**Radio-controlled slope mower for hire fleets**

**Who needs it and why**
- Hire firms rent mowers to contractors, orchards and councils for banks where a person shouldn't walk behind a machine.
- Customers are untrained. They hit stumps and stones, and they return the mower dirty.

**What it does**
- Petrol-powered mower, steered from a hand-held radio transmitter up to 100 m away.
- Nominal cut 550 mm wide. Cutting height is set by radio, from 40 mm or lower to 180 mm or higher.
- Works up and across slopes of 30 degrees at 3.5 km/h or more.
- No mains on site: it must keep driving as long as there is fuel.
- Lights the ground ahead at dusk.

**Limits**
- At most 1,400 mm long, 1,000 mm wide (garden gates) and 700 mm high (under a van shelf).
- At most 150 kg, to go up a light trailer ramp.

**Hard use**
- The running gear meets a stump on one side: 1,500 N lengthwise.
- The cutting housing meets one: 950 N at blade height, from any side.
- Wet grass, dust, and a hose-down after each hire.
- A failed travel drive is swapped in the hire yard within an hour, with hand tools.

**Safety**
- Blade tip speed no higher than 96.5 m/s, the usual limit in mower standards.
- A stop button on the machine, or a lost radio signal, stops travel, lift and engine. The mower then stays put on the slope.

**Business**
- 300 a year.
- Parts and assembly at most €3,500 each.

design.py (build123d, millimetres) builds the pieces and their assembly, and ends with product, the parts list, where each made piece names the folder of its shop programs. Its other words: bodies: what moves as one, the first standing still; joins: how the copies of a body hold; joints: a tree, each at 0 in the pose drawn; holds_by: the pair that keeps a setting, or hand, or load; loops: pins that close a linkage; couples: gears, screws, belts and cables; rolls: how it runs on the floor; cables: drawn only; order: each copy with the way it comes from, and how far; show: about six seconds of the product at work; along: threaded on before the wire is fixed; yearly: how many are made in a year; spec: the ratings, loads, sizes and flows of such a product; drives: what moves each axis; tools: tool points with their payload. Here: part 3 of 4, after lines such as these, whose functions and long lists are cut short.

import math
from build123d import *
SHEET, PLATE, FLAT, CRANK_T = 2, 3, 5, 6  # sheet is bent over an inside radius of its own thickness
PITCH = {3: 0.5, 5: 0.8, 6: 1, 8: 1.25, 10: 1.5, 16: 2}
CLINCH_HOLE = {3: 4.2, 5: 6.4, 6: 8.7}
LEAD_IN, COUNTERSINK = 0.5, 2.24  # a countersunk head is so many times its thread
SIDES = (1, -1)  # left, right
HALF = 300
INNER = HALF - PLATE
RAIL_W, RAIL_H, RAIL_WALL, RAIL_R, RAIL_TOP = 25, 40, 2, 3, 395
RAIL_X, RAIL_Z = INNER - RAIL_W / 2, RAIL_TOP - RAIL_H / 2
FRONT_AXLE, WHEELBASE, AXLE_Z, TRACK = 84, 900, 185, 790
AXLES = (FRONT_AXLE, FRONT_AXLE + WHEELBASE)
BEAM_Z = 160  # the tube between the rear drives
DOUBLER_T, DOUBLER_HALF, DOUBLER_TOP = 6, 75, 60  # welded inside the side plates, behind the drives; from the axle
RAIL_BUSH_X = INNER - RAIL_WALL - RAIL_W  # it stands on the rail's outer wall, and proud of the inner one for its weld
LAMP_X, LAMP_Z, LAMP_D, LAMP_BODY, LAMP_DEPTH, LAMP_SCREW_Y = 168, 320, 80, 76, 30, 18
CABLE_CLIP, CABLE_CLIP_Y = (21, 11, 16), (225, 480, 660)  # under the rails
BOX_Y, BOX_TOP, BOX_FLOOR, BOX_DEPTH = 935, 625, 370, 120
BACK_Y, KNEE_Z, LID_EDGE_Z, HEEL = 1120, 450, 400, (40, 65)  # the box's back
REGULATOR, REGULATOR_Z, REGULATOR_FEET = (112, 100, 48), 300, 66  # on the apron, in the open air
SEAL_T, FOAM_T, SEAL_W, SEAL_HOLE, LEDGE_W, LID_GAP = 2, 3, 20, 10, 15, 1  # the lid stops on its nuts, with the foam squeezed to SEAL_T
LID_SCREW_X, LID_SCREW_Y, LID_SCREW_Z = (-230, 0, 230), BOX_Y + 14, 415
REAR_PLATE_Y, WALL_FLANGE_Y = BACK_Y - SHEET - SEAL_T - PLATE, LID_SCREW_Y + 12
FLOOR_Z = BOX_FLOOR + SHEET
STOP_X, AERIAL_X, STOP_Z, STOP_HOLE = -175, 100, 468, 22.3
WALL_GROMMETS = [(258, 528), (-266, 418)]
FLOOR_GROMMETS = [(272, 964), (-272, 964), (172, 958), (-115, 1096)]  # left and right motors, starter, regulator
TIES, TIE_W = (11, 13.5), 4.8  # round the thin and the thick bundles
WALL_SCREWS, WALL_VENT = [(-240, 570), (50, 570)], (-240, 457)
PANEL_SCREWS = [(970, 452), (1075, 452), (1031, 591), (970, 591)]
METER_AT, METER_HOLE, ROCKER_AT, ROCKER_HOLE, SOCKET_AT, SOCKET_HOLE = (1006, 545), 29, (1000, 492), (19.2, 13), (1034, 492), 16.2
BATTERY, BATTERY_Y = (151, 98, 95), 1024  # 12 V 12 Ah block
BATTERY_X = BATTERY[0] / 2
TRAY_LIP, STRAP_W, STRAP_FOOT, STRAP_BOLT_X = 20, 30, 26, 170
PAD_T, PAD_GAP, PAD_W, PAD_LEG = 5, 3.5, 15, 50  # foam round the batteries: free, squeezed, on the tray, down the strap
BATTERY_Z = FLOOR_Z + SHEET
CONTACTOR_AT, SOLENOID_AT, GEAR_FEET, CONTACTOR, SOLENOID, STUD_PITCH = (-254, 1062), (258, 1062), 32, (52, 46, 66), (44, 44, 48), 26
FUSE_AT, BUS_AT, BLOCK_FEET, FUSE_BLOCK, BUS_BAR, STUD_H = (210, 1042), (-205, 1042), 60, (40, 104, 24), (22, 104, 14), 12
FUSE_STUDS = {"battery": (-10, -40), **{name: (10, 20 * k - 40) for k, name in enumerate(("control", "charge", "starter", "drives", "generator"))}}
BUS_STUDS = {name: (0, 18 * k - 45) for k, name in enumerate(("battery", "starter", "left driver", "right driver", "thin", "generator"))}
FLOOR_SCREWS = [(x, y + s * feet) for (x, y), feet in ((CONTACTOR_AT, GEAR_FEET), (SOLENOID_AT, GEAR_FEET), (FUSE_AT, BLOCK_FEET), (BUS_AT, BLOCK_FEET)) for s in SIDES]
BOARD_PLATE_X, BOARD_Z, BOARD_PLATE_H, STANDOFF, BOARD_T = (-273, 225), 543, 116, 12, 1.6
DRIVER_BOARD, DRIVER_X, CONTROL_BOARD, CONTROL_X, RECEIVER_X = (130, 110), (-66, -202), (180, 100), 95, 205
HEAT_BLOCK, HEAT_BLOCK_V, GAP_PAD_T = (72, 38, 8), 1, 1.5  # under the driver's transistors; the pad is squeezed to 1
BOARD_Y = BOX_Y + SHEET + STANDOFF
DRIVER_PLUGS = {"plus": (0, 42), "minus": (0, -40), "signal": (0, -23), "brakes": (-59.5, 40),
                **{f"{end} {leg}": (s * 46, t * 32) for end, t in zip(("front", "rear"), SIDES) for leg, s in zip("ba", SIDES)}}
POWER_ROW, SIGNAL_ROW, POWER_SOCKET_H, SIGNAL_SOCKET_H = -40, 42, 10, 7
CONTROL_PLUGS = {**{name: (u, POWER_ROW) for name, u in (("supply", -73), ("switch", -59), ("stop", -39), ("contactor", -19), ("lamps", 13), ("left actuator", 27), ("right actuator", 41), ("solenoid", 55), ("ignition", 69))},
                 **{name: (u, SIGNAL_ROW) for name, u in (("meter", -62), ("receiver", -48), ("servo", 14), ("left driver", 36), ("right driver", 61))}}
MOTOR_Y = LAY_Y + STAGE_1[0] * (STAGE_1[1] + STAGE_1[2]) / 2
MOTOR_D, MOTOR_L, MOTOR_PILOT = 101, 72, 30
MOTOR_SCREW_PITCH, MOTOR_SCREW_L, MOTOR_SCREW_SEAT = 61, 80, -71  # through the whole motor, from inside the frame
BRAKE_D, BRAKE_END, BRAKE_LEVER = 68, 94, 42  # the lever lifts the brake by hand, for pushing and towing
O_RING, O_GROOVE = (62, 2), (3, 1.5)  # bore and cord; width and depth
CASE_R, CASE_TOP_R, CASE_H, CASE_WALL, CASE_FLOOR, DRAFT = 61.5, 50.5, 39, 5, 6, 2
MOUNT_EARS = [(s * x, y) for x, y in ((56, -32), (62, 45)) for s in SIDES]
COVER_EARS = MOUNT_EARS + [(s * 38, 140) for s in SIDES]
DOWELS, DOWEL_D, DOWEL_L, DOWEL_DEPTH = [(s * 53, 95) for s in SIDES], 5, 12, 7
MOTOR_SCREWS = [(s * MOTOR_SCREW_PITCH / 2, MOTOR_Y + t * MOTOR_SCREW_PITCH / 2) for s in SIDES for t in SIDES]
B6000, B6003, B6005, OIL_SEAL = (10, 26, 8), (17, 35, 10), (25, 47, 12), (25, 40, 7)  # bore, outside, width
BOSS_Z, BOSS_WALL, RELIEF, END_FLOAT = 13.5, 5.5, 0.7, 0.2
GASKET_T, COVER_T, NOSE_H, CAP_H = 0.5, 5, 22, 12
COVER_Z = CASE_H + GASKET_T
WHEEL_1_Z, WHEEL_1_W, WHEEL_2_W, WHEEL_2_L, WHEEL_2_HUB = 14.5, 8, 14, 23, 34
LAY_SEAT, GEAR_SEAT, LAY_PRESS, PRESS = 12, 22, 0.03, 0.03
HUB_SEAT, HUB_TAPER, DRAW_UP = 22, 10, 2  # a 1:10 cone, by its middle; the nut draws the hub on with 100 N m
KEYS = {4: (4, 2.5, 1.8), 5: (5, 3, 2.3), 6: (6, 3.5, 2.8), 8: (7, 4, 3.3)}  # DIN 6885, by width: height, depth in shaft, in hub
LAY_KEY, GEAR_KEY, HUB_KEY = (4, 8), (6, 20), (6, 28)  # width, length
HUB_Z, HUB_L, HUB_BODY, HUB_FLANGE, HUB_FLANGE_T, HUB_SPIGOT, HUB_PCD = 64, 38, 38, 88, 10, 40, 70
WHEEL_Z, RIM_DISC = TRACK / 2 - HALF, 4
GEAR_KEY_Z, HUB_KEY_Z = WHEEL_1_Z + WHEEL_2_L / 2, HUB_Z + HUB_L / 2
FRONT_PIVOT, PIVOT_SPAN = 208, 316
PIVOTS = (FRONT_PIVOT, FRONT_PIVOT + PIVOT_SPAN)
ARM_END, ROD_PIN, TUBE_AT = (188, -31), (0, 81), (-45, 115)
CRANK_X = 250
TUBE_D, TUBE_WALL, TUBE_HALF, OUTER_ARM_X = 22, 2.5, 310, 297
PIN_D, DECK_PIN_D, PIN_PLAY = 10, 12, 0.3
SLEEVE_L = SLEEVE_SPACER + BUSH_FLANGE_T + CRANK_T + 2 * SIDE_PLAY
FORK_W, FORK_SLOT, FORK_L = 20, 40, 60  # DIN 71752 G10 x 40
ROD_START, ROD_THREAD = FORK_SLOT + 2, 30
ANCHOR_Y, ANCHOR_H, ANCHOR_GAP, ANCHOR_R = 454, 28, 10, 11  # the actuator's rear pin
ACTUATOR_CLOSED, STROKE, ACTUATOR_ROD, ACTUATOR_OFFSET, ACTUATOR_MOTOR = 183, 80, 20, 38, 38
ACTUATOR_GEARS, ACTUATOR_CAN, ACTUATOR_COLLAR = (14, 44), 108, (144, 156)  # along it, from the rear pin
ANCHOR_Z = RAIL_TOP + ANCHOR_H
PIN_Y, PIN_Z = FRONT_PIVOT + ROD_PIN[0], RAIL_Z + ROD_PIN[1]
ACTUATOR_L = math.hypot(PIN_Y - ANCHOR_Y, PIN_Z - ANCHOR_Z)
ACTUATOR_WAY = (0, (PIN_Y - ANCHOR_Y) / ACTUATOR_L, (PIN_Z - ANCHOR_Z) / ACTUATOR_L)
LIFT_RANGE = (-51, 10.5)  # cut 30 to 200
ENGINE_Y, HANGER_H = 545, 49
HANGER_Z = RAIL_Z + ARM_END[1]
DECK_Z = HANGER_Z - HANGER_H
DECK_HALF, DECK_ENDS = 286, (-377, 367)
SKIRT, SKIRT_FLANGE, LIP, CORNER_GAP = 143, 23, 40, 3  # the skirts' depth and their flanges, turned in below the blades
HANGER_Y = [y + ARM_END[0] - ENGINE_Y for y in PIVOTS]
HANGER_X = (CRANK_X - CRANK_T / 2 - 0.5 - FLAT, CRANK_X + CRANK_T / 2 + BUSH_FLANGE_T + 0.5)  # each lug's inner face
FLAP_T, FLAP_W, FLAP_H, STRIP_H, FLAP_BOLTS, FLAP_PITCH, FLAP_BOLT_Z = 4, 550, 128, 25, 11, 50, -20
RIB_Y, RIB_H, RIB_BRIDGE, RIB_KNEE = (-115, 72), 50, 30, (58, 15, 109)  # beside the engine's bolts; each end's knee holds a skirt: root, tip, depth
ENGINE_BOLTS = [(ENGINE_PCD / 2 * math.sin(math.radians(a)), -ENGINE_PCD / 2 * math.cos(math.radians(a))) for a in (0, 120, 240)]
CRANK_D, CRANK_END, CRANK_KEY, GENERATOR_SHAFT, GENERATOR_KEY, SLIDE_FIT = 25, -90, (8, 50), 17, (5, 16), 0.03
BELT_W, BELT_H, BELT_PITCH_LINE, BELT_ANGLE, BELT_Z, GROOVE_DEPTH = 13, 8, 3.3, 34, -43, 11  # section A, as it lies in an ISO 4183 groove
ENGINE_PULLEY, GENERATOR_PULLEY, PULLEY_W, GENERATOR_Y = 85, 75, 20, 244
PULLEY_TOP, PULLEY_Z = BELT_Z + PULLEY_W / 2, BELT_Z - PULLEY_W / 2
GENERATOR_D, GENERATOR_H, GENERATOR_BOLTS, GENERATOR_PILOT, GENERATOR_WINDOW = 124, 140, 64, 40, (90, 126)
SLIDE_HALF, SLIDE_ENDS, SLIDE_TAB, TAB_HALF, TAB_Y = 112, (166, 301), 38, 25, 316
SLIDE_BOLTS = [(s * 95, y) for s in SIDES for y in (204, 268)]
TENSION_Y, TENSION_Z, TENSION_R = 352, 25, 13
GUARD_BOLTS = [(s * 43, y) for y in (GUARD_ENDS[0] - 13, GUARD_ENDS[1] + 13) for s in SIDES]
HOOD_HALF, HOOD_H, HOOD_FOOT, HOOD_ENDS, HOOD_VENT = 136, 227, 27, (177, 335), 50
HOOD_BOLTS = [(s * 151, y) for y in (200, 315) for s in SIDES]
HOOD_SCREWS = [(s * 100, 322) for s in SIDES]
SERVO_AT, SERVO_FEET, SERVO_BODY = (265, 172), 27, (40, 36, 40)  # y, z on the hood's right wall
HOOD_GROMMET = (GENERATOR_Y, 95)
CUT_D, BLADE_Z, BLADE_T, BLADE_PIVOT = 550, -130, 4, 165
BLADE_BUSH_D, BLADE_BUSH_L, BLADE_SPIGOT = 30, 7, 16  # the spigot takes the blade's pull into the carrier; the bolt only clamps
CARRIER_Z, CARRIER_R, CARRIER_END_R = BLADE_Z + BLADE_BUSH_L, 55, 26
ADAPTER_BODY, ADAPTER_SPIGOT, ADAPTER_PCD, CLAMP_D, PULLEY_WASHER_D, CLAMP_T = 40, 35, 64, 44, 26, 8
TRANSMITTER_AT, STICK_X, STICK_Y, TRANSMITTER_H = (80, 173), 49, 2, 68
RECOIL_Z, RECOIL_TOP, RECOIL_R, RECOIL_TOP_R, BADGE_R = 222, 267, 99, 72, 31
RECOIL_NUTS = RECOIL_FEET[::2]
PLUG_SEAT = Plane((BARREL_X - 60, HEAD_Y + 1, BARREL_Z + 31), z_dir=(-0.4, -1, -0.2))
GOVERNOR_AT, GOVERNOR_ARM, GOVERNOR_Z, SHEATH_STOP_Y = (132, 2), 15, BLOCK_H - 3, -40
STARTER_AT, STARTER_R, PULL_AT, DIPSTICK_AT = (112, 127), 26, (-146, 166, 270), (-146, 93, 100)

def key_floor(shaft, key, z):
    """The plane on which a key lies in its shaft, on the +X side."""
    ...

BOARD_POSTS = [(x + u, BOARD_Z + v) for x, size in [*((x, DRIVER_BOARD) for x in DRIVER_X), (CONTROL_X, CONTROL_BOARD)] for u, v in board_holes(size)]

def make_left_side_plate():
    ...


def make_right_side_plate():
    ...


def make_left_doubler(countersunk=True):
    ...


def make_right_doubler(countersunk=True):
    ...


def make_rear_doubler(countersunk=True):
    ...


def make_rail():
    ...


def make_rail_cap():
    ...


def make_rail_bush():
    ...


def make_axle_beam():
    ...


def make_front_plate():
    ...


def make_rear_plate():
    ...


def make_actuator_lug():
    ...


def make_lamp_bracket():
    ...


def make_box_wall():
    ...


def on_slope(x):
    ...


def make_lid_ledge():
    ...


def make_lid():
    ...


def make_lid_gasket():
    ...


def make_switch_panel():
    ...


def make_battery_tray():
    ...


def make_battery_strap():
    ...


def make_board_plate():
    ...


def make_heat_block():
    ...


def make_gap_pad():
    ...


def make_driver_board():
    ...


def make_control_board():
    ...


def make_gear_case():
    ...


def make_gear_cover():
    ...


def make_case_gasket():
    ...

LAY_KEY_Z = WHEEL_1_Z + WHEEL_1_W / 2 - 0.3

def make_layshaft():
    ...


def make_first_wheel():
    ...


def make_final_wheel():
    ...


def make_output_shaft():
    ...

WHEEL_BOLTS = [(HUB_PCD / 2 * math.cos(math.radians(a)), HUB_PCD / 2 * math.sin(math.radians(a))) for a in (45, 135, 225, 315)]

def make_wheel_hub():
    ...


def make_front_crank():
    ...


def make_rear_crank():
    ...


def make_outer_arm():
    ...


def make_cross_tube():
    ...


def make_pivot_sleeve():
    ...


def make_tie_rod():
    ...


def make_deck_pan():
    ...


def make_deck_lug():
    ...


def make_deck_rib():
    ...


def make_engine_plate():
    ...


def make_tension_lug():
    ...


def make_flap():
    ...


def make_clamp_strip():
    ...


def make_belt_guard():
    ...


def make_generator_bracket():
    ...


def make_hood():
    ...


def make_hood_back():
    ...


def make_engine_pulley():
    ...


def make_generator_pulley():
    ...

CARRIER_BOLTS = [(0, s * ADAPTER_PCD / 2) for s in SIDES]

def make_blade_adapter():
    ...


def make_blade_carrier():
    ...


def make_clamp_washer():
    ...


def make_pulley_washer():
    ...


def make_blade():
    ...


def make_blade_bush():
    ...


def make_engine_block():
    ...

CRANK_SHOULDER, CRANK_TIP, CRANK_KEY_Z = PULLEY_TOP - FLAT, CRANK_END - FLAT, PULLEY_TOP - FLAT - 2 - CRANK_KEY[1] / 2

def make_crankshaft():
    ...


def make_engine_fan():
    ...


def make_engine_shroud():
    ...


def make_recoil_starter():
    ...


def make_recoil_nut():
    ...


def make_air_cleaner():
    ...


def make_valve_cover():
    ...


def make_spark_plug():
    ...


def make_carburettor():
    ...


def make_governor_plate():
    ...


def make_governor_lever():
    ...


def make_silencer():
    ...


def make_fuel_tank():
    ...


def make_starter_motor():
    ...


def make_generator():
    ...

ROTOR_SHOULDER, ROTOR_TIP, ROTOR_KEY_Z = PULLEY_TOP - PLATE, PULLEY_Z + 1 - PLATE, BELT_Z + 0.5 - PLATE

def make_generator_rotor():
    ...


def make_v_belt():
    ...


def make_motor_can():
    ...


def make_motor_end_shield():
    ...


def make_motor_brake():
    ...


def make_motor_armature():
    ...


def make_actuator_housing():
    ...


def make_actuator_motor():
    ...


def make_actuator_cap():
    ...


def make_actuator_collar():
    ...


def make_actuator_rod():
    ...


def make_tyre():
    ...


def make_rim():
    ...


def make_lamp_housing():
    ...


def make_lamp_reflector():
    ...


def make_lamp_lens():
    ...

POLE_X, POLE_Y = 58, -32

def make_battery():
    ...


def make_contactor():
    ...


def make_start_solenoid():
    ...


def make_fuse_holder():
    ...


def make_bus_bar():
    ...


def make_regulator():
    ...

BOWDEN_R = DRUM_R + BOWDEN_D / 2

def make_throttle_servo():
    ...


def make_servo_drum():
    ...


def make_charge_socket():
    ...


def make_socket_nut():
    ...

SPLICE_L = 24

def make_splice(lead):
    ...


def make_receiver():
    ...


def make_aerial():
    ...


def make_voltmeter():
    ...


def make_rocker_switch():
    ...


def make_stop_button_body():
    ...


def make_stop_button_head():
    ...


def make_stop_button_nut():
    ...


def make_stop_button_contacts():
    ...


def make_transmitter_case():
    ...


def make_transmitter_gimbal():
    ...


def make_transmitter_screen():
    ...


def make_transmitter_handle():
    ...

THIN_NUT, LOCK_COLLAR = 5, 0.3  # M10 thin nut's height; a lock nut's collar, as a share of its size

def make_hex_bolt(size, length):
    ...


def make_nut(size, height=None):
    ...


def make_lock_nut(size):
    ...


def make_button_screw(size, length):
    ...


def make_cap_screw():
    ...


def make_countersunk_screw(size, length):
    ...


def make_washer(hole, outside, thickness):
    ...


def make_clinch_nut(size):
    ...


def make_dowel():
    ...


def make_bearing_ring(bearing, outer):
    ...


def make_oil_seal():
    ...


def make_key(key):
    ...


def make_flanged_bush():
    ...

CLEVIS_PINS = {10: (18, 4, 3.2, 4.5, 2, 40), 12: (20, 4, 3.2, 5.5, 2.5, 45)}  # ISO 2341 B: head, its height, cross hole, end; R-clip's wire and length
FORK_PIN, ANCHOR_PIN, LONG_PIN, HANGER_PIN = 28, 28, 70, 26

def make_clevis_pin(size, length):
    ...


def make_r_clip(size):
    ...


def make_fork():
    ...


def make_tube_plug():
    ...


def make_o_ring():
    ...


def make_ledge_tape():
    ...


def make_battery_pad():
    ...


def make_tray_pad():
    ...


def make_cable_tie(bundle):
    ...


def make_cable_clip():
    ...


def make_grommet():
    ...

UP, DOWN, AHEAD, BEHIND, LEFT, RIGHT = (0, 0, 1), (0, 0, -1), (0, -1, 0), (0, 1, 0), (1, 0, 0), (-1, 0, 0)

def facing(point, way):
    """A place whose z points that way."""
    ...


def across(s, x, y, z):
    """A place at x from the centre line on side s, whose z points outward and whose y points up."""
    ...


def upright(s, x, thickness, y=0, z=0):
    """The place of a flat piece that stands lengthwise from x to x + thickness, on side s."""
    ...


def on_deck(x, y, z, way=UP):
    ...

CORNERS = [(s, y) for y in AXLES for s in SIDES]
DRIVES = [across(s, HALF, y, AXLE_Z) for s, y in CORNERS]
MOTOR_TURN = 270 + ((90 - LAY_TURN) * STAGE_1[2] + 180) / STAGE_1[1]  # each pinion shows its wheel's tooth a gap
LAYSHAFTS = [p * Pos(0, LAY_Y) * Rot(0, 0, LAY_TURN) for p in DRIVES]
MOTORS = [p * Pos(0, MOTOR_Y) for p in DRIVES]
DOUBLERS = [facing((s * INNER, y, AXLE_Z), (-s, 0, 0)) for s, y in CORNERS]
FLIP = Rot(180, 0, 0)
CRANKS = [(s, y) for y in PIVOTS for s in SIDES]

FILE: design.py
CRANK_IN, CRANK_OUT = CRANK_X - CRANK_T / 2, CRANK_X + CRANK_T / 2
ANCHORS = [Location(Plane((s * RAIL_X, ANCHOR_Y, ANCHOR_Z), x_dir=LEFT, z_dir=ACTUATOR_WAY)) for s in SIDES]
FORKS = [facing((s * CRANK_X, y + ROD_PIN[0], PIN_Z), BEHIND if y == FRONT_PIVOT else AHEAD) for s, y in CRANKS]
LONG_PINS = [across(s, OUTER_ARM_X + CRANK_T, PIN_Y, PIN_Z) for s in SIDES]
FORK_PINS = [across(s, CRANK_X + FORK_W / 2, PIN_Y + PIVOT_SPAN, PIN_Z) for s in SIDES]
ANCHOR_PINS = [across(s, RAIL_X + ANCHOR_GAP / 2 + FLAT, ANCHOR_Y, ANCHOR_Z) * Rot(0, 0, -90) for s in SIDES]
HANGER_PINS = [across(s, HANGER_X[1] + FLAT, y + ARM_END[0], HANGER_Z) for s, y in CRANKS]  # only their flat heads face the rails
DECK, ENGINE, GENERATOR = on_deck(0, 0, 0), on_deck(0, 0, FLAT), on_deck(0, GENERATOR_Y, PLATE)
FLAPS = [on_deck(0, DECK_ENDS[0], FLAP_BOLT_Z, AHEAD), on_deck(0, DECK_ENDS[1], FLAP_BOLT_Z, BEHIND) * Rot(0, 0, 180)]
FLAP_HOLES = [p * Pos((k - (FLAP_BOLTS - 1) / 2) * FLAP_PITCH, 0) for p in FLAPS for k in range(FLAP_BOLTS)]
BLADES = [on_deck(s * BLADE_PIVOT, 0, BLADE_Z) * Rot(0, 0, 90 - s * 90) for s in SIDES]
LAMPS = [facing((s * LAMP_X, 0, LAMP_Z), AHEAD) for s in SIDES]
PANEL_FACE = facing((HALF + SHEET, 0, 0), LEFT)
SERVO = on_deck(-HOOD_HALF, *SERVO_AT, RIGHT)
DRUM, GOVERNOR = SERVO * Pos(0, 0, SERVO_BODY[2]), ENGINE * Pos(*GOVERNOR_AT, GOVERNOR_Z)
APRON = facing((0, REAR_PLATE_Y + PLATE, REGULATOR_Z), BEHIND)
LAMP_LEAD, IGNITION_LEAD = 3.5, 5
LAMP_SPLICE, IGNITION_PLUG = facing((240, 152, 356), (-0.8, -0.55, 0.2)), facing((-200, 425, 483), (1, 0, -0.3))
TRANSMITTER = on_deck(*TRANSMITTER_AT, HOOD_H)
BOARDS = [facing((x, BOARD_Y, BOARD_Z), BEHIND) * Rot(0, 0, 180) for x in (*DRIVER_X, CONTROL_X)]
HEAT_BLOCKS = [facing((x, BOX_Y + SHEET + PLATE, BOARD_Z + HEAT_BLOCK_V), BEHIND) for x in DRIVER_X]
STOP, AERIAL = Location(on_slope(STOP_X)), Location(on_slope(AERIAL_X))
GROMMETS = [*[facing((x, BOX_Y, z), AHEAD) for x, z in WALL_GROMMETS], *[facing((x, y, BOX_FLOOR), DOWN) for x, y in FLOOR_GROMMETS], on_deck(-HOOD_HALF, *HOOD_GROMMET, RIGHT)]
TIED = ((0, 1, 6), (2, 3, 4, 5))  # the grommets behind which a small and a large tie sit
WASHER_6, WASHER_8, WIDE_8, SHIM_10, FORK_SHIM, WIDE_10, WASHER_16 = (6.4, 12, 1.6), (8.4, 16, 1.6), (8.4, 24, 2), (10.1, 16, 1), (10.1, 16, 1.8), (10.5, 30, 2.5), (17, 30, 3)

if __name__ == "__main__":
    rail, actuator_lug, lamp_bracket, lid_gasket, driver_board = make_rail(), make_actuator_lug(), make_lamp_bracket(), make_lid_gasket(), make_driver_board()
    gear_case, gear_cover, case_gasket, layshaft = make_gear_case(), make_gear_cover(), make_case_gasket(), make_layshaft()
    first_wheel, final_wheel, output_shaft, wheel_hub = make_first_wheel(), make_final_wheel(), make_output_shaft(), make_wheel_hub()
    front_crank, rear_crank, outer_arm, pivot_sleeve, tie_rod = make_front_crank(), make_rear_crank(), make_outer_arm(), make_pivot_sleeve(), make_tie_rod()
    deck_lug, flap, clamp_strip, blade, blade_bush = make_deck_lug(), make_flap(), make_clamp_strip(), make_blade(), make_blade_bush()
    motor_can, motor_end_shield, motor_armature, tyre, rim = make_motor_can(), make_motor_end_shield(), make_motor_armature(), make_tyre(), make_rim()
    actuator_housing, actuator_motor, actuator_cap = make_actuator_housing(), make_actuator_motor(), make_actuator_cap()
    actuator_collar, actuator_rod, fork, bush, tube_plug = make_actuator_collar(), make_actuator_rod(), make_fork(), make_flanged_bush(), make_tube_plug()
    lamp_housing, lamp_reflector, lamp_lens, battery, grommet = make_lamp_housing(), make_lamp_reflector(), make_lamp_lens(), make_battery(), make_grommet()
    recoil_nut, gimbal, dowel, oil_seal, cable_clip = make_recoil_nut(), make_transmitter_gimbal(), make_dowel(), make_oil_seal(), make_cable_clip()
    rail_cap, rail_bush, lid_ledge, ledge_tape, motor_brake, o_ring = make_rail_cap(), make_rail_bush(), make_lid_ledge(), make_ledge_tape(), make_motor_brake(), make_o_ring()
    rear_doubler, heat_block, gap_pad = make_rear_doubler(), make_heat_block(), make_gap_pad()
    deck_rib, cover_screw, drive_bolt = make_deck_rib(), make_countersunk_screw(5, 16), make_countersunk_screw(8, 25)
    tray_pad, small_tie, large_tie = make_tray_pad(), *(make_cable_tie(bundle) for bundle in TIES)
    ring = {(b, outer): make_bearing_ring(b, outer) for b in (B6000, B6003, B6005) for outer in (False, True)}
    key = {k: make_key(k) for k in (LAY_KEY, GEAR_KEY, HUB_KEY, CRANK_KEY, GENERATOR_KEY)}
    bolt = {b: make_hex_bolt(*b) for b in ((6, 10), (6, 12), (6, 20), (6, 70), (8, 16), (8, 20), (8, 25), (8, 70), (10, 30), (10, 60))}
    button = {b: make_button_screw(*b) for b in ((3, 8), (5, 10), (6, 10))}
    lock_nut = {size: make_lock_nut(size) for size in (6, 8, 10, 16)}
    washer = {w: make_washer(*w) for w in (WASHER_6, WASHER_8, WIDE_8, SHIM_10, FORK_SHIM, WIDE_10, WASHER_16)}
    clinch, r_clip = {size: make_clinch_nut(size) for size in (5, 6)}, {size: make_r_clip(size) for size in CLEVIS_PINS}
    cap_screw, nut, thin_nut, standoff = make_cap_screw(), make_nut(6), make_nut(PIN_D, THIN_NUT), make_washer(3, CLINCH_HOLE[3], STANDOFF)
    long_pin, fork_pin, anchor_pin = (make_clevis_pin(PIN_D, length) for length in (LONG_PIN, FORK_PIN, ANCHOR_PIN))
    hanger_pin = make_clevis_pin(DECK_PIN_D, HANGER_PIN)
    sleeve_end, hole_end = RAIL_BUSH_X - SLEEVE_L, CLEVIS_PINS[PIN_D][3]

    assembly = Compound(children=[
        upright(1, INNER, PLATE) * make_left_side_plate(),  # Left side plate-1
        upright(-1, INNER, PLATE) * make_right_side_plate(),  # Right side plate-1
        *[Location((s * RAIL_X, 0, RAIL_Z), (0, 90 - s * 90, 0)) * rail for s in SIDES],  # Rail
        *[facing((s * RAIL_X, BOX_Y, RAIL_Z), AHEAD) * rail_cap for s in SIDES],  # Rail cap
        *[across(s, RAIL_BUSH_X, y, RAIL_Z) * rail_bush for s, y in CRANKS],  # Rail bush
        Location((0, AXLES[1], BEAM_Z), (0, 0, 90)) * make_axle_beam(),  # Axle beam-1
        DOUBLERS[0] * make_left_doubler(),  # Left doubler-1
        DOUBLERS[1] * make_right_doubler(),  # Right doubler-1
        *[p * rear_doubler for p in DOUBLERS[2:]],  # Rear doubler
        *[Location((s * (INNER - LEDGE_W / 2), 0, 0)) * lid_ledge for s in SIDES],  # Lid ledge
        Location((0, 0, 0)) * make_front_plate(),  # Front plate-1
        Location((0, 0, 0)) * make_box_wall(),  # Box wall-1
        facing((0, REAR_PLATE_Y + PLATE, 0), AHEAD) * make_rear_plate(),  # Rear plate-1
        Location((0, BATTERY_Y, FLOOR_Z)) * make_battery_tray(),  # Battery tray-1
        *[upright(s, x, FLAT, ANCHOR_Y, RAIL_TOP) * actuator_lug for s in SIDES for x in (RAIL_X - ANCHOR_GAP / 2 - FLAT, RAIL_X + ANCHOR_GAP / 2)],  # Actuator lug
        *[facing((x, LID_SCREW_Y, BOX_TOP - SHEET - SEAL_T), UP) * clinch[5] for x in LID_SCREW_X],  # Box nut
        *[facing((x, REAR_PLATE_Y + PLATE, LID_SCREW_Z), BEHIND) * clinch[5] for x in LID_SCREW_X],  # Box nut
        *[facing((x, y, BOX_FLOOR), DOWN) * clinch[5] for x, y in FLOOR_SCREWS],  # Box nut
        *[facing((INNER, y, z), RIGHT) * clinch[5] for y, z in PANEL_SCREWS],  # Box nut
        *[APRON * Pos(s * REGULATOR_FEET, 0, -PLATE) * FLIP * clinch[5] for s in SIDES],  # Box nut
        *[facing((s * STRAP_BOLT_X, BATTERY_Y, BOX_FLOOR), DOWN) * clinch[6] for s in SIDES],  # Strap nut
        *[p * grommet for p in GROMMETS],  # Grommet
        *[GROMMETS[k] * Pos(0, 0, -SHEET - 2 - TIE_W) * small_tie for k in TIED[0]],  # Small tie
        *[GROMMETS[k] * Pos(0, 0, -SHEET - 2 - TIE_W) * large_tie for k in TIED[1]],  # Large tie
        *[Location((s * RAIL_X, y, RAIL_TOP - RAIL_H)) * cable_clip for s in SIDES for y in CABLE_CLIP_Y],  # Cable clip

        *[Location((s * LAMP_X, 0, LAMP_Z)) * lamp_bracket for s in SIDES],  # Lamp bracket
        *[facing((s * LAMP_X, LAMP_SCREW_Y, RAIL_TOP - PLATE - SHEET), DOWN) * clinch[6] for s in SIDES],  # Lamp nut
        *[Location((s * LAMP_X, LAMP_SCREW_Y, RAIL_TOP)) * button[6, 10] for s in SIDES],  # Lamp screw
        *[p * lamp_housing for p in LAMPS],  # Lamp housing
        *[p * lamp_reflector for p in LAMPS],  # Lamp reflector
        *[p * lamp_lens for p in LAMPS],  # Lamp lens
        *[p * Pos(0, 0, -LAMP_DEPTH - SHEET) * FLIP * bolt[6, 12] for p in LAMPS],  # Lamp bolt
        LAMP_SPLICE * make_splice(LAMP_LEAD),  # Lamp splice-1

        *[p * gear_case for p in DRIVES],  # Gear case
        *[p * Pos(0, 0, CASE_H) * case_gasket for p in DRIVES],  # Case gasket
        *[p * Pos(0, 0, COVER_Z) * gear_cover for p in DRIVES],  # Gear cover
        *[p * Pos(x, y, CASE_H - DOWEL_DEPTH) * dowel for p in DRIVES for x, y in DOWELS],  # Dowel
        *[p * Pos(x, y, COVER_Z + COVER_T) * cover_screw for p in DRIVES for x, y in COVER_EARS],  # Cover screw
        *[p * Pos(x, y, -PLATE - DOUBLER_T) * FLIP * drive_bolt for p in DRIVES for x, y in MOUNT_EARS],  # Drive bolt
        *[p * motor_can for p in MOTORS],  # Motor can
        *[p * motor_end_shield for p in MOTORS],  # Motor end shield
        *[p * motor_brake for p in MOTORS],  # Motor brake
        *[p * Pos(0, 0, O_GROOVE[1] / 2) * o_ring for p in MOTORS],  # Motor seal
        *[p * Rot(0, 0, MOTOR_TURN) * motor_armature for p in MOTORS],  # Motor armature
        *[p * Pos(x, y, MOTOR_SCREW_SEAT) * FLIP * cap_screw for p in DRIVES for x, y in MOTOR_SCREWS],  # Motor screw
        *[p * layshaft for p in LAYSHAFTS],  # Layshaft
        *[p * Location(key_floor(LAY_SEAT, LAY_KEY, LAY_KEY_Z)) * key[LAY_KEY] for p in LAYSHAFTS],  # Layshaft key
        *[p * Pos(0, 0, WHEEL_1_Z) * first_wheel for p in LAYSHAFTS],  # First wheel
        *[p * Pos(0, 0, z) * ring[B6000, False] for p in LAYSHAFTS for z in (BOSS_Z - B6000[2], COVER_Z)],  # Layshaft bearing inner

        *[p * Pos(0, 0, z) * ring[B6000, True] for p in LAYSHAFTS for z in (BOSS_Z - B6000[2], COVER_Z)],  # Layshaft bearing outer
        *[p * output_shaft for p in DRIVES],  # Output shaft
        *[p * Location(key_floor(GEAR_SEAT, GEAR_KEY, GEAR_KEY_Z)) * key[GEAR_KEY] for p in DRIVES],  # Gear key
        *[p * Pos(0, 0, WHEEL_1_Z) * final_wheel for p in DRIVES],  # Final wheel
        *[p * Pos(0, 0, BOSS_Z - B6003[2]) * ring[B6003, False] for p in DRIVES],  # Case bearing inner
        *[p * Pos(0, 0, BOSS_Z - B6003[2]) * ring[B6003, True] for p in DRIVES],  # Case bearing outer
        *[p * Pos(0, 0, COVER_Z) * ring[B6005, False] for p in DRIVES],  # Nose bearing inner
        *[p * Pos(0, 0, COVER_Z) * ring[B6005, True] for p in DRIVES],  # Nose bearing outer
        *[p * Pos(0, 0, COVER_Z + NOSE_H - LEAD_IN) * FLIP * oil_seal for p in DRIVES],  # Oil seal
        *[p * Location(key_floor(HUB_SEAT, HUB_KEY, HUB_KEY_Z)) * key[HUB_KEY] for p in DRIVES],  # Hub key
        *[p * Pos(0, 0, HUB_Z) * wheel_hub for p in DRIVES],  # Wheel hub
        *[p * Pos(0, 0, HUB_Z + HUB_L) * washer[WASHER_16] for p in DRIVES],  # Hub washer
        *[p * Pos(0, 0, HUB_Z + HUB_L + WASHER_16[2]) * lock_nut[16] for p in DRIVES],  # Hub nut
        *[p * Pos(0, 0, WHEEL_Z) * rim for p in DRIVES],  # Rim
        *[facing((s * TRACK / 2, y, AXLE_Z), LEFT) * tyre for s, y in CORNERS],  # Tyre
        *[p * Pos(x, y, WHEEL_Z + RIM_DISC / 2) * bolt[8, 16] for p in DRIVES for x, y in WHEEL_BOLTS],  # Wheel bolt

        *[upright(s, CRANK_IN, CRANK_T, FRONT_PIVOT, RAIL_Z) * front_crank for s in SIDES],  # Front crank
        *[upright(s, OUTER_ARM_X, CRANK_T, FRONT_PIVOT, RAIL_Z) * outer_arm for s in SIDES],  # Outer arm
        facing((0, FRONT_PIVOT + TUBE_AT[0], RAIL_Z + TUBE_AT[1]), LEFT) * make_cross_tube(),  # Cross tube-1
        *[across(s, TUBE_HALF, FRONT_PIVOT + TUBE_AT[0], RAIL_Z + TUBE_AT[1]) * tube_plug for s in SIDES],  # Tube plug
        *[upright(s, CRANK_IN, CRANK_T, PIVOTS[1], RAIL_Z) * rear_crank for s in SIDES],  # Rear crank
        *[across(s, CRANK_OUT, y + u, RAIL_Z + v) * bush for s, y in CRANKS for u, v in ((0, 0), ARM_END)],  # Bush
        *[across(s, RAIL_BUSH_X, y, RAIL_Z) * FLIP * pivot_sleeve for s, y in CRANKS],  # Pivot sleeve
        *[across(s, HALF, y, RAIL_Z) * washer[WASHER_8] for s, y in CRANKS],  # Pivot washer
        *[across(s, HALF + WASHER_8[2], y, RAIL_Z) * bolt[8, 70] for s, y in CRANKS],  # Pivot bolt
        *[across(s, sleeve_end, y, RAIL_Z) * FLIP * washer[WIDE_8] for s, y in CRANKS],  # Thrust washer
        *[across(s, sleeve_end - WIDE_8[2], y, RAIL_Z) * FLIP * lock_nut[8] for s, y in CRANKS],  # Pivot nut
        *[p * fork for p in FORKS],  # Fork
        *[Pos(s * CRANK_X, 0) * across(t, PIN_D / 2 - FORK_SHIM[2], y + ROD_PIN[0], PIN_Z) * washer[FORK_SHIM] for s, y in CRANKS for t in SIDES],  # Fork shim
        *[p * Pos(0, 0, FORK_L) * thin_nut for p in FORKS],  # Fork nut
        *[p * Pos(0, 0, ROD_START) * tie_rod for p in FORKS[:2]],  # Tie rod
        *[p * actuator_housing for p in ANCHORS],  # Actuator housing
        *[p * actuator_motor for p in ANCHORS],  # Actuator motor
        *[p * actuator_cap for p in ANCHORS],  # Actuator cap
        *[p * actuator_collar for p in ANCHORS],  # Actuator collar
        *[p * Pos(0, 0, ACTUATOR_L) * actuator_rod for p in ANCHORS],  # Actuator rod
        *[p * long_pin for p in LONG_PINS],  # Long pin
        *[p * fork_pin for p in FORK_PINS],  # Fork pin
        *[p * anchor_pin for p in ANCHOR_PINS],  # Anchor pin
        *[across(s, CRANK_X - FORK_W / 2, y + ROD_PIN[0], PIN_Z) * FLIP * washer[SHIM_10] for s, y in CRANKS],  # Pin washer
        *[p * Pos(0, 0, -ANCHOR_GAP - 2 * FLAT) * FLIP * washer[SHIM_10] for p in ANCHOR_PINS],  # Pin washer
        *[p * Pos(0, 0, hole_end - length) * r_clip[PIN_D] for pins, length in ((LONG_PINS, LONG_PIN), (FORK_PINS, FORK_PIN), (ANCHOR_PINS, ANCHOR_PIN)) for p in pins],  # Small clip
        *[p * hanger_pin for p in HANGER_PINS],  # Hanger pin
        *[p * Pos(0, 0, CLEVIS_PINS[DECK_PIN_D][3] - HANGER_PIN) * r_clip[DECK_PIN_D] for p in HANGER_PINS],  # Large clip

        DECK * make_deck_pan(),  # Deck pan-1
        *[upright(s, x, FLAT, ENGINE_Y + y, DECK_Z) * deck_lug for y in HANGER_Y for s in SIDES for x in HANGER_X],  # Deck lug
        *[on_deck(0, y + PLATE / 2, -PLATE, AHEAD) * deck_rib for y in RIB_Y],  # Deck rib
        DECK * make_engine_plate(),  # Engine plate-1
        on_deck(0, TENSION_Y + FLAT, 0, AHEAD) * make_tension_lug(),  # Tension lug-1
        *[on_deck(x, y, 0) * clinch[6] for x, y in GUARD_BOLTS],  # Deck nut
        *[on_deck(x, y, -PLATE, DOWN) * clinch[6] for x, y in HOOD_BOLTS],  # Deck nut
        *[p * flap for p in FLAPS],  # Flap
        *[p * Pos(0, 0, FLAP_T) * clamp_strip for p in FLAPS],  # Clamp strip
        *[p * Pos(0, 0, FLAP_T + PLATE) * bolt[6, 20] for p in FLAP_HOLES],  # Flap bolt
        *[p * Pos(0, 0, -PLATE) * FLIP * lock_nut[6] for p in FLAP_HOLES],  # Flap nut
        ENGINE * make_engine_block(),  # Engine block-1
        ENGINE * make_crankshaft(),  # Crankshaft-1
        ENGINE * make_engine_fan(),  # Engine fan-1
        ENGINE * make_engine_shroud(),  # Engine shroud-1
        ENGINE * make_recoil_starter(),  # Recoil starter-1
        *[ENGINE * Pos(x, y, RECOIL_Z + 4) * recoil_nut for x, y in RECOIL_NUTS],  # Recoil nut
        ENGINE * make_air_cleaner(),  # Air cleaner-1
        ENGINE * make_valve_cover(),  # Valve cover-1
        ENGINE * Location(PLUG_SEAT) * make_spark_plug(),  # Spark plug-1
        ENGINE * make_carburettor(),  # Carburettor-1
        ENGINE * make_governor_plate(),  # Governor plate-1
        GOVERNOR * make_governor_lever(),  # Governor lever-1
        IGNITION_PLUG * make_splice(IGNITION_LEAD),  # Ignition plug-1
        ENGINE * make_silencer(),  # Silencer-1
        ENGINE * make_fuel_tank(),  # Fuel tank-1
        ENGINE * Pos(*STARTER_AT) * make_starter_motor(),  # Starter motor-1
        *[on_deck(x, y, -PLATE, DOWN) * bolt[8, 25] for x, y in ENGINE_BOLTS],  # Engine bolt
        DECK * make_generator_bracket(),  # Generator bracket-1
        GENERATOR * make_generator(),  # Generator-1
        GENERATOR * make_generator_rotor(),  # Generator rotor-1
        *[on_deck(s * GENERATOR_BOLTS / 2, GENERATOR_Y + t * GENERATOR_BOLTS / 2, 0, DOWN) * bolt[6, 12] for s in SIDES for t in SIDES],  # Generator bolt
        *[on_deck(x, y, PLATE) * washer[WASHER_8] for x, y in SLIDE_BOLTS],  # Slide washer
        *[on_deck(x, y, PLATE + WASHER_8[2]) * bolt[8, 20] for x, y in SLIDE_BOLTS],  # Slide bolt
        *[on_deck(x, y, -PLATE, DOWN) * lock_nut[8] for x, y in SLIDE_BOLTS],  # Slide nut
        on_deck(0, TAB_Y - PLATE, TENSION_Z, AHEAD) * bolt[6, 70],  # Tension bolt-1
        *[on_deck(0, y, TENSION_Z, way) * nut for y, way in ((TAB_Y, BEHIND), (TENSION_Y, AHEAD), (TENSION_Y + FLAT, BEHIND))],  # Tension nut
        ENGINE * Location(key_floor(CRANK_D, CRANK_KEY, CRANK_KEY_Z)) * key[CRANK_KEY],  # Crank key-1
        GENERATOR * Location(key_floor(GENERATOR_SHAFT, GENERATOR_KEY, ROTOR_KEY_Z)) * key[GENERATOR_KEY],  # Generator key-1
        on_deck(0, 0, PULLEY_Z) * make_engine_pulley(),  # Engine pulley-1
        on_deck(0, GENERATOR_Y, PULLEY_Z) * make_generator_pulley(),  # Generator pulley-1
        on_deck(0, GENERATOR_Y, PULLEY_Z, DOWN) * make_pulley_washer(),  # Pulley washer-1
        on_deck(0, GENERATOR_Y, PULLEY_Z - CLAMP_T, DOWN) * bolt[8, 20],  # Pulley bolt-1
        on_deck(0, 0, BELT_Z) * make_v_belt(),  # V-belt-1
        on_deck(0, 0, -PLATE) * make_belt_guard(),  # Belt guard-1
        *[on_deck(x, y, -PLATE - SHEET, DOWN) * washer[WASHER_6] for x, y in GUARD_BOLTS],  # Guard washer
        *[on_deck(x, y, -PLATE - SHEET - WASHER_6[2], DOWN) * bolt[6, 10] for x, y in GUARD_BOLTS],  # Guard bolt
        on_deck(0, 0, CARRIER_Z + FLAT) * make_blade_adapter(),  # Blade adapter-1
        on_deck(0, 0, CARRIER_Z) * make_blade_carrier(),  # Blade carrier-1
        *[on_deck(x, y, CARRIER_Z, DOWN) * bolt[8, 16] for x, y in CARRIER_BOLTS],  # Carrier bolt
        on_deck(0, 0, CARRIER_Z, DOWN) * make_clamp_washer(),  # Clamp washer-1
        on_deck(0, 0, CARRIER_Z - CLAMP_T, DOWN) * bolt[10, 60],  # Crank bolt-1
        *[p * blade for p in BLADES],  # Blade
        *[p * blade_bush for p in BLADES],  # Blade bush
        *[p * FLIP * washer[WIDE_10] for p in BLADES],  # Blade washer
        *[p * Pos(0, 0, -WIDE_10[2]) * FLIP * bolt[10, 30] for p in BLADES],  # Blade bolt
        *[p * Pos(0, 0, BLADE_BUSH_L + FLAT) * lock_nut[10] for p in BLADES],  # Blade nut
        DECK * make_hood(),  # Hood-1
        DECK * make_hood_back(),  # Hood back-1
        *[on_deck(x, y, HOOD_H - SHEET, DOWN) * clinch[5] for x, y in HOOD_SCREWS],  # Hood nut
        *[SERVO * Pos(0, s * SERVO_FEET, -SHEET) * FLIP * clinch[5] for s in SIDES],  # Hood nut
        *[on_deck(x, y, HOOD_H + SHEET) * button[5, 10] for x, y in HOOD_SCREWS],  # Hood screw
        *[SERVO * Pos(0, s * SERVO_FEET, PLATE) * button[5, 10] for s in SIDES],  # Hood screw
        *[on_deck(x, y, SHEET) * bolt[6, 12] for x, y in HOOD_BOLTS],  # Hood bolt
        SERVO * make_throttle_servo(),  # Throttle servo-1
        DRUM * make_servo_drum(),  # Servo drum-1
        TRANSMITTER * make_transmitter_case(),  # Transmitter case-1
        *[TRANSMITTER * Pos(s * STICK_X, STICK_Y, TRANSMITTER_H) * gimbal for s in SIDES],  # Transmitter gimbal
        TRANSMITTER * Pos(0, 63, TRANSMITTER_H - 2) * make_transmitter_screen(),  # Transmitter screen-1
        TRANSMITTER * make_transmitter_handle(),  # Transmitter handle-1

        facing((0, BOX_Y + SHEET + PLATE, 0), AHEAD) * make_board_plate(),  # Board plate-1
        *[facing((x, BOX_Y + SHEET + PLATE, z), BEHIND) * clinch[6] for x, z in WALL_SCREWS],  # Plate nut
        *[facing((x, BOX_Y, z), AHEAD) * button[6, 10] for x, z in WALL_SCREWS],  # Plate screw
        *[facing((x, BOX_Y + SHEET, z), BEHIND) * standoff for x, z in BOARD_POSTS],  # Standoff
        *[p * heat_block for p in HEAT_BLOCKS],  # Heat block
        *[p * Pos(0, 0, HEAT_BLOCK[2]) * gap_pad for p in HEAT_BLOCKS],  # Gap pad
        *[p * driver_board for p in BOARDS[:2]],  # Driver board
        BOARDS[2] * make_control_board(),  # Control board-1
        *[facing((x, BOARD_Y + BOARD_T, z), BEHIND) * button[3, 8] for x, z in BOARD_POSTS],  # Board screw
        facing((RECEIVER_X, BOX_Y + SHEET + PLATE, BOARD_Z), BEHIND) * make_receiver(),  # Receiver-1
        *[Location((s * BATTERY_X, BATTERY_Y, BATTERY_Z)) * battery for s in SIDES],  # Battery
        Location((0, BATTERY_Y, FLOOR_Z)) * make_battery_strap(),  # Battery strap-1
        Location((0, BATTERY_Y, BATTERY_Z + BATTERY[2] + PAD_GAP)) * make_battery_pad(),  # Battery pad-1
        *[facing((0, BATTERY_Y + s * (BATTERY[1] / 2 + PAD_GAP), FLOOR_Z + TRAY_LIP - PAD_W / 2), (0, -s, 0)) * tray_pad for s in SIDES],  # Tray pad
        *[Location((s * STRAP_BOLT_X, BATTERY_Y, FLOOR_Z + SHEET)) * bolt[6, 12] for s in SIDES],  # Strap bolt
        Location((*CONTACTOR_AT, FLOOR_Z)) * make_contactor(),  # Contactor-1
        Location((*FUSE_AT, FLOOR_Z)) * make_fuse_holder(),  # Fuse holder-1
        Location((*BUS_AT, FLOOR_Z)) * make_bus_bar(),  # Bus bar-1
        Location((*SOLENOID_AT, FLOOR_Z)) * make_start_solenoid(),  # Start solenoid-1
        APRON * make_regulator(),  # Regulator-1
        *[APRON * Pos(s * REGULATOR_FEET, 0, PLATE) * button[5, 10] for s in SIDES],  # Regulator screw
        *[Location((x, y, FLOOR_Z + PLATE)) * button[5, 10] for x, y in FLOOR_SCREWS],  # Floor screw
        upright(1, HALF, SHEET) * make_switch_panel(),  # Switch panel-1
        *[PANEL_FACE * Pos(y, z) * button[5, 10] for y, z in PANEL_SCREWS],  # Panel screw
        PANEL_FACE * Pos(*METER_AT) * make_voltmeter(),  # Voltmeter-1
        PANEL_FACE * Pos(*ROCKER_AT) * make_rocker_switch(),  # Main switch-1
        PANEL_FACE * Pos(*SOCKET_AT) * make_charge_socket(),  # Charge socket-1
        PANEL_FACE * Pos(*SOCKET_AT, -SHEET) * FLIP * make_socket_nut(),  # Socket nut-1
        Location((0, LID_SCREW_Y, BOX_TOP - SHEET - SEAL_T)) * lid_gasket,  # Lid gasket-1
        facing((0, REAR_PLATE_Y + PLATE, LID_SCREW_Z), BEHIND) * lid_gasket,  # Lid gasket-2
        *[Location((s * (INNER - LEDGE_W / 2), 0, 0)) * ledge_tape for s in SIDES],  # Ledge tape
        Location((0, 0, 0)) * make_lid(),  # Lid-1
        *[Location((x, LID_SCREW_Y, BOX_TOP)) * button[5, 10] for x in LID_SCREW_X],  # Lid screw
        *[facing((x, BACK_Y, LID_SCREW_Z), BEHIND) * button[5, 10] for x in LID_SCREW_X],  # Lid screw
        STOP * make_stop_button_body(),  # Stop button body-1
        STOP * make_stop_button_head(),  # Stop button head-1
        STOP * Pos(0, 0, -SHEET) * make_stop_button_nut(),  # Stop button nut-1
        STOP * make_stop_button_contacts(),  # Stop button contacts-1
        AERIAL * make_aerial(),  # Aerial-1
        AERIAL * Pos(0, 0, -SHEET) * FLIP * nut,  # Aerial nut-1
    ])


# ================================================================ product
RED, BLACK, ZINC, YELLOW_ZINC = "#d5101e paint", "#151517 paint", "zinc steel", "#c2a24a paint"
S235, S355, DC01, C45, CRMO, FREE_CUTTING = "mild steel S235", "structural steel S355", "steel DC01", "steel C45", "alloy steel 42CrMo4", "free-cutting steel 11SMnPb30"
ENGINE_UNIT = "single-cylinder vertical-shaft petrol engine 224 cc, 4.5 kW at 3300 rpm, with 24 V starter motor, sprung governor lever, spring-applied flywheel brake held off by a 24 V 20 W magnet, tank and silencer"
GENERATOR_UNIT = "permanent-magnet generator, three-phase, 28 V 1500 W at 3700 rpm"
MOTOR_UNIT = "brushed dc motor 24 V 350 W 3000 rpm for four through-bolts, with spring-applied brake 2 N m, its hand release, and pinion of 13 teeth, module 0.8"
ACTUATOR_UNIT = f"electric linear actuator 24 V, 2500 N, holding 5000 N, 5 mm/s, stroke {STROKE}, sealed to IP66"
SERVO_UNIT = "throttle servo 5 V 2 N m, sealed, with cable drum"
WHEEL_UNIT = "pneumatic wheel 3.50-7 with lugged tyre, four-bolt rim, 150 kg"
LAMP_UNIT = "round LED work lamp 24 V 12 W, 80 mm bezel, sealed"
STOP_UNIT = "latching emergency stop button for a 22 mm hole, red mushroom head, two NC contacts 10 A"
RADIO_UNIT = "radio-control transmitter 2.4 GHz, 8 channels, with its own cells"


def made(material, finish, *names, **more):
    return {name: {"folder": name.lower().replace(" ", "_"), "material": material, "finish": finish, **more} for name in names}


def bought(what, *names, **more):
    return {name: {"bought": what, **more} for name in names}


def unit(what, material, finish, grams, **more):
    return {"bought": what, "material": material, "finish": finish, "grams": grams, **more}


def thread(size, start, end, male=False, pitch=None):
    return {"male": male, "d": size, "pitch": pitch or PITCH[size], "from": list(start), "to": list(end)}


def threads(size, places, start, end):
    """Tapped holes along z."""
    return [thread(size, (x, y, start), (x, y, end)) for x, y in places]


def square(pitch):
    return [(s * pitch / 2, t * pitch / 2) for s in SIDES for t in SIDES]


def some(name, first, last=None):
    return [f"{name}-{k}" for k in range(first, (last or first) + 1)]


def each(k, *names):
    return [f"{name}-{k}" for name in names]


def share(k, name, count):
    """The copies of a piece that belong to the k-th of several like groups."""
    return some(name, count * (k - 1) + 1, count * k)


def joined(how, base, *others):
    return [[copy, base, how] for group in others for copy in ([group] if isinstance(group, str) else group)]


def put(copies, way=None, travel=60, **more):
    return {"put": [copies] if isinstance(copies, str) else copies, **({"from": list(way), "travel": travel} if way else {}), **more}


def group(name, *steps):
    return {"group": name, "steps": list(steps)}


def parallel_key(size):
    width, length = size
    return unit(f"parallel key DIN6885 A {width} x {KEYS[width][0]} x {length}, steel C45", C45, "bright steel", round(width * KEYS[width][0] * length * 0.0074, 1))


def sealed_bearing(name, number, size, grams):
    what = f"ball bearing {number} 2RS, {size[0]} x {size[1]} x {size[2]}"
    return {f"{name} {ring}": unit(what, "bearing steel 100Cr6", "bright steel", round(grams * part)) for ring, part in (("inner", 0.3), ("outer", 0.7))}


def clevis_pin(size, length, material="free-cutting steel", grade=""):
    return unit(f"clevis pin ISO2341 B {size} x {length}, {CLEVIS_PINS[size][2]} mm cross hole, {grade}zinc-plated", material, ZINC, round(size * size * (length + 9) * 0.0062))


WHEELS, HANDS = ("front left", "front right", "rear left", "rear right"), ("left", "right")
ENGINE_FIXED = [*each(1, "Engine block", "Engine shroud", "Recoil starter", "Air cleaner", "Valve cover", "Spark plug", "Carburettor", "Governor plate", "Silencer", "Fuel tank", "Starter motor"),
                *some("Recoil nut", 1, 3)]
TRANSMITTER_PARTS = [*each(1, "Transmitter case", "Transmitter screen", "Transmitter handle"), *some("Transmitter gimbal", 1, 2)]
ACTUATOR_FIXED = ("Actuator housing", "Actuator motor", "Actuator cap", "Actuator collar")
ON_SLOPE = tuple(on_slope(0).z_dir)
OFF_SLOPE = tuple(-on_slope(0).z_dir)
ROD_RANGE = [math.hypot(FRONT_PIVOT + ROD_PIN[0] * math.cos(a) - ROD_PIN[1] * math.sin(a) - ANCHOR_Y, RAIL_Z + ROD_PIN[0] * math.sin(a) + ROD_PIN[1] * math.cos(a) - ANCHOR_Z) - ACTUATOR_L
             for a in map(math.radians, LIFT_RANGE)]
THROTTLE_RATIO = BOWDEN_R / GOVERNOR_ARM


BATTERY_WIRE, POWER_WIRE, MOTOR_WIRE, THIN_WIRE, GENERATOR_CABLE = 7.5, 6, 3.6, 3, 10  # over the insulation: 16, 10, 2.5, 1.5 and 3 x 6 mm2
RED_WIRE, BLACK_WIRE, GREY_WIRE, SLEEVE = "red plastic", "black plastic", "grey plastic", "black rubber"
POLES_Y, POLES_Z = BATTERY_Y + POLE_Y, BATTERY_Z + BATTERY[2] + 6


def stud(place, size, offset):
    return place[0] + offset[0], place[1] + offset[1], FLOOR_Z + size[2] + STUD_H


FUSE = {name: stud(FUSE_AT, FUSE_BLOCK, offset) for name, offset in FUSE_STUDS.items()}
BUS = {name: stud(BUS_AT, BUS_BAR, offset) for name, offset in BUS_STUDS.items()}
CONTACTOR_IN, CONTACTOR_OUT = [stud(CONTACTOR_AT, CONTACTOR, (s * STUD_PITCH / 2, 0)) for s in SIDES]
SOLENOID_OUT, SOLENOID_IN = [stud(SOLENOID_AT, SOLENOID, (s * STUD_PITCH / 2, 0)) for s in SIDES]


def pole(x):
    return x, POLES_Y, POLES_Z


PLUS, MINUS = [pole(s * (BATTERY_X + POLE_X)) for s in SIDES]


def driver(k, plug):
    return tuple((BOARDS[k] * Pos(*DRIVER_PLUGS[plug], BOARD_T + (SIGNAL_SOCKET_H if plug in ("signal", "brakes") else POWER_SOCKET_H))).position)


def control(plug, along=0):
    return tuple((BOARDS[2] * Pos(*CONTROL_PLUGS[plug], BOARD_T + (SIGNAL_SOCKET_H if CONTROL_PLUGS[plug][1] == SIGNAL_ROW else POWER_SOCKET_H)) * Pos(along, 0)).position)


def deck_point(x, y, z):
    return tuple(on_deck(x, y, z).position)


def at(point, way, body="frame"):
    return [body, list(point), way]


def through_wall(k, x, z):
    """Straight through a grommet and the tie behind it."""
    return [at((WALL_GROMMETS[k][0] + x, y, WALL_GROMMETS[k][1] + z), AHEAD) for y in (BOX_Y + 10, BOX_Y - SHEET)]


def through_floor(k, x=0, y=0):
    return [at((FLOOR_GROMMETS[k][0] + x, FLOOR_GROMMETS[k][1] + y, z), DOWN) for z in (BOX_FLOOR + 10, BOX_FLOOR - SHEET)]


def through_splice(place, body):
    return [at((place * Pos(0, 0, z)).position, place.z_axis.direction, body) for z in (0, SPLICE_L)]


def regulator_entry(up):
    return at((APRON * Pos(-REGULATOR[0] / 2, -up, 12)).position, RIGHT)


def actuator_entry(k):
    return at((ANCHORS[k] * Pos(0, ACTUATOR_OFFSET, ACTUATOR_GEARS[0])).position, ACTUATOR_WAY, f"{HANDS[k]} actuator")


def cable(d, finish, *points):
    """A point without a direction lies on the frame and runs parallel to the line between its neighbours."""
    points = [p if isinstance(p, list) else at(p, None) for p in points]
    ways = [way or (Vector(points[k + 1][1]) - Vector(points[k - 1][1])).normalized() for k, (_, _, way) in enumerate(points)]
    return {"d": d, "finish": finish, "through": [[body, point, list(way)] for (body, point, _), way in zip(points, ways)]}


def motor_lead(k, core):
    """From a driver board, down through the box's floor, to a motor: its two wires (0, 1) and the pair for its brake (2)."""
    (s, y), side, front, brake = CORNERS[k], k % 2, k < 2, core == 2
    start, step = driver(side, "brakes" if brake else f"{WHEELS[k].split()[0]} {'ab'[core]}"), (-2, 2, 0)[core]
    ahead = (5.2 if brake else 2) * (-1 if front else 1)
    (x, drop, _), lane = through_floor(side, s * step, ahead)[0][1], step + 8 * front
    inside = [at(start, BEHIND), at((start[0] + s * 18, 985 + lane, start[2] - 3), (s, 0, -0.2))] + ([at((200, 1005 + lane, 545 + 8 * brake), LEFT)] if s > 0 else [])
    inside += [at((x, drop + 8, 470), (0, -0.1, -1)), *through_floor(side, s * step, ahead)]
    inward, low = (-s, 0, 0), 351 - 3.7 * brake
    if front:
        below = [at((s * (288 + step), 925, low), AHEAD), at((s * (288 + step), 210, low), AHEAD), (s * 262, 135 + step, low), at((s * 222, y + 22 + step, low), (-s, -0.8, 0))]
    else:
        below = [at((s * 250, drop + 6 + step, 352), (-s, 0.2, 0)), at((s * 220, y - 6 + 2 * step, 352), inward)]
    face, up = (HALF - BRAKE_END, 22) if brake else (HALF + 4 - MOTOR_L, 42)
    turn = at((s * (face - 22), y + step, (350 + AXLE_Z + MOTOR_Y + up) / 2), DOWN)
    return cable(THIN_WIRE if brake else MOTOR_WIRE, (RED_WIRE, BLACK_WIRE, SLEEVE)[core], *inside, *below, turn, at((s * face, y + step, AXLE_Z + MOTOR_Y + up), (s, 0, 0)))


def starter_lead(s, *inside):
    """One of the two heavy leads to the starter, with slack for the deck's travel."""
    return cable(POWER_WIRE, SLEEVE, *inside, *through_floor(2, 3.2 * s), at((178 + 3.2 * s, 930, 346), (0.4, -1, 0)), (216 + 3.2 * s, 850, 352), (219 + 3.2 * s, 680, 345),
                 (214 + 3.2 * s, 596 - 4 * s, 375), (198 + 3.2 * s, 622, 412 + 4 * s), at(deck_point(STARTER_AT[0] + 62, STARTER_AT[1] - 10, 128 + 5 * s), (-1, 0.7, 0.1), "deck"),
                 at(deck_point(STARTER_AT[0] + STARTER_R, STARTER_AT[1], 130 + 5 * s), RIGHT, "deck"))


def regulator_lead(s, finish, *inside):
    """One of the two leads from the regulator up through the box's floor."""
    x, y = FLOOR_GROMMETS[3]
    return cable(POWER_WIRE, finish, regulator_entry(18 + 5 * s), (x + 14 + 3.2 * s, y + 24, REGULATOR_Z + 24 + 5 * s), *[at((x + 3.2 * s, y, z), UP) for z in (BOX_FLOOR - 6, BOX_FLOOR + 10)], *inside)

def drive_steps(k):
    """The bearings are pressed on by their inner rings, and both shafts slide into the case together. Each case is packed with 60 g of grease before its cover goes on."""
    out, back = (CORNERS[k - 1][0], 0, 0), (-CORNERS[k - 1][0], 0, 0)
    return [
        group(f"layshaft {k}", put(f"Layshaft-{k}"), put(f"Layshaft key-{k}", LAYSHAFTS[k - 1].x_axis.direction, 20), put(f"First wheel-{k}", back, 40),
              *[put(each(n, "Layshaft bearing inner", "Layshaft bearing outer"), way, 30) for n, way in ((2 * k - 1, back), (2 * k, out))]),
        group(f"gears {k}", put(f"Output shaft-{k}"), put(f"Gear key-{k}", (0, out[0], 0), 20), put(f"Final wheel-{k}", back, 50),
              put(each(k, "Case bearing inner", "Case bearing outer"), back, 30), put(each(k, "Nose bearing inner", "Nose bearing outer"), out, 100), put(f"@layshaft {k}", UP)),
        group(f"drive {k}", put(f"Gear case-{k}"), put(share(k, "Dowel", 2), out, 20), put(f"@gears {k}", out), put(f"Case gasket-{k}", out, 100), put(f"Gear cover-{k}", out, 100),
              put(share(k, "Cover screw", 6), out, 100), put(f"Oil seal-{k}", out, 80),
              put(f"Motor seal-{k}", back, 20), put(each(k, "Motor can", "Motor end shield", "Motor brake", "Motor armature"), back, 40), put(share(k, "Motor screw", 4), back, 110)),
        put(f"@drive {k}", out, 120), put(share(k, "Drive bolt", 4), back, 30)]


def wheel_steps(k):
    out = (CORNERS[k - 1][0], 0, 0)
    return [put(f"Hub key-{k}", (0, out[0], 0), 20), put(f"Wheel hub-{k}", out, 80), put(f"Hub washer-{k}", out, 40), put(f"Hub nut-{k}", out, 40), put(each(k, "Rim", "Tyre"), out, 120), put(share(k, "Wheel bolt", 4), out)]


def lamp_steps(k):
    return [group(f"lamp {k}", put(f"Lamp bracket-{k}"), put(f"Lamp nut-{k}", DOWN, 20)), put(f"@lamp {k}", BEHIND, 40), put(f"Lamp screw-{k}", UP, 20),
            put(each(k, "Lamp housing", "Lamp reflector", "Lamp lens"), AHEAD, 70), put(f"Lamp bolt-{k}", BEHIND, 20)]


def pivot_steps(k):
    out, back = (CRANKS[k - 1][0], 0, 0), (-CRANKS[k - 1][0], 0, 0)
    return [put(f"Pivot washer-{k}", out, 20), put(f"Pivot bolt-{k}", out, 80), put(f"Thrust washer-{k}", back, 30), put(f"Pivot nut-{k}", back, 30)]


def linkage_steps(k):
    s = SIDES[k - 1]
    out, rear = (s, 0, 0), k + 2
    return [group(f"tie rod {k}", put(f"Tie rod-{k}"), put(f"Fork nut-{k}", AHEAD, 30), put(f"Fork-{k}", AHEAD, 30), put(f"Fork nut-{rear}", BEHIND, 30), put(f"Fork-{rear}", BEHIND, 30)),
            put(f"@tie rod {k}", UP, 100), put(share(k, "Fork shim", 2) + share(rear, "Fork shim", 2), UP, 25), put(f"Fork pin-{k}", out, 40), put(f"Pin washer-{rear}", (-s, 0, 0), 20), put(f"Small clip-{rear}", (0, -s, 0), 40),
            put(each(k, *ACTUATOR_FIXED, "Actuator rod"), UP, 100), put(f"Anchor pin-{k}", out, 40), put(f"Pin washer-{rear + 2}", (-s, 0, 0), 80), put(f"Small clip-{rear + 2}", UP, 40),
            put(f"Long pin-{k}", out, 80), put(f"Pin washer-{k}", (-s, 0, 0), 20), put(f"Small clip-{k}", (0, -s, 0), 40)]


def blade_steps(k):
    """A blade goes in over the skirt's flange."""
    return [put(f"Blade-{k}", path=[[0, 0, -BLADE_T - 2], [-SIDES[k - 1] * SKIRT_FLANGE, 0, 0], [0, 0, -40]]), put(f"Blade washer-{k}", DOWN, 20), put(f"Blade bolt-{k}", DOWN, 40), put(f"Blade nut-{k}", UP, 30)]


def flap_steps(k, out, back):
    return [put(f"Flap-{k}", out, 20), put(f"Clamp strip-{k}", out, 20), put(share(k, "Flap bolt", FLAP_BOLTS), out, 30), put(share(k, "Flap nut", FLAP_BOLTS), back, 20)]


product = {
    "name": "Radio-controlled four-wheel slope mower, 550 mm",
    "yearly": 300,
    "pieces": {
        **made(S355, RED, "Left side plate", "Right side plate", "Front plate", "Left doubler", "Right doubler", "Rear doubler"),
        **made(S235, RED, "Rail", "Rail cap", "Rail bush", "Axle beam", "Rear plate", "Actuator lug"),
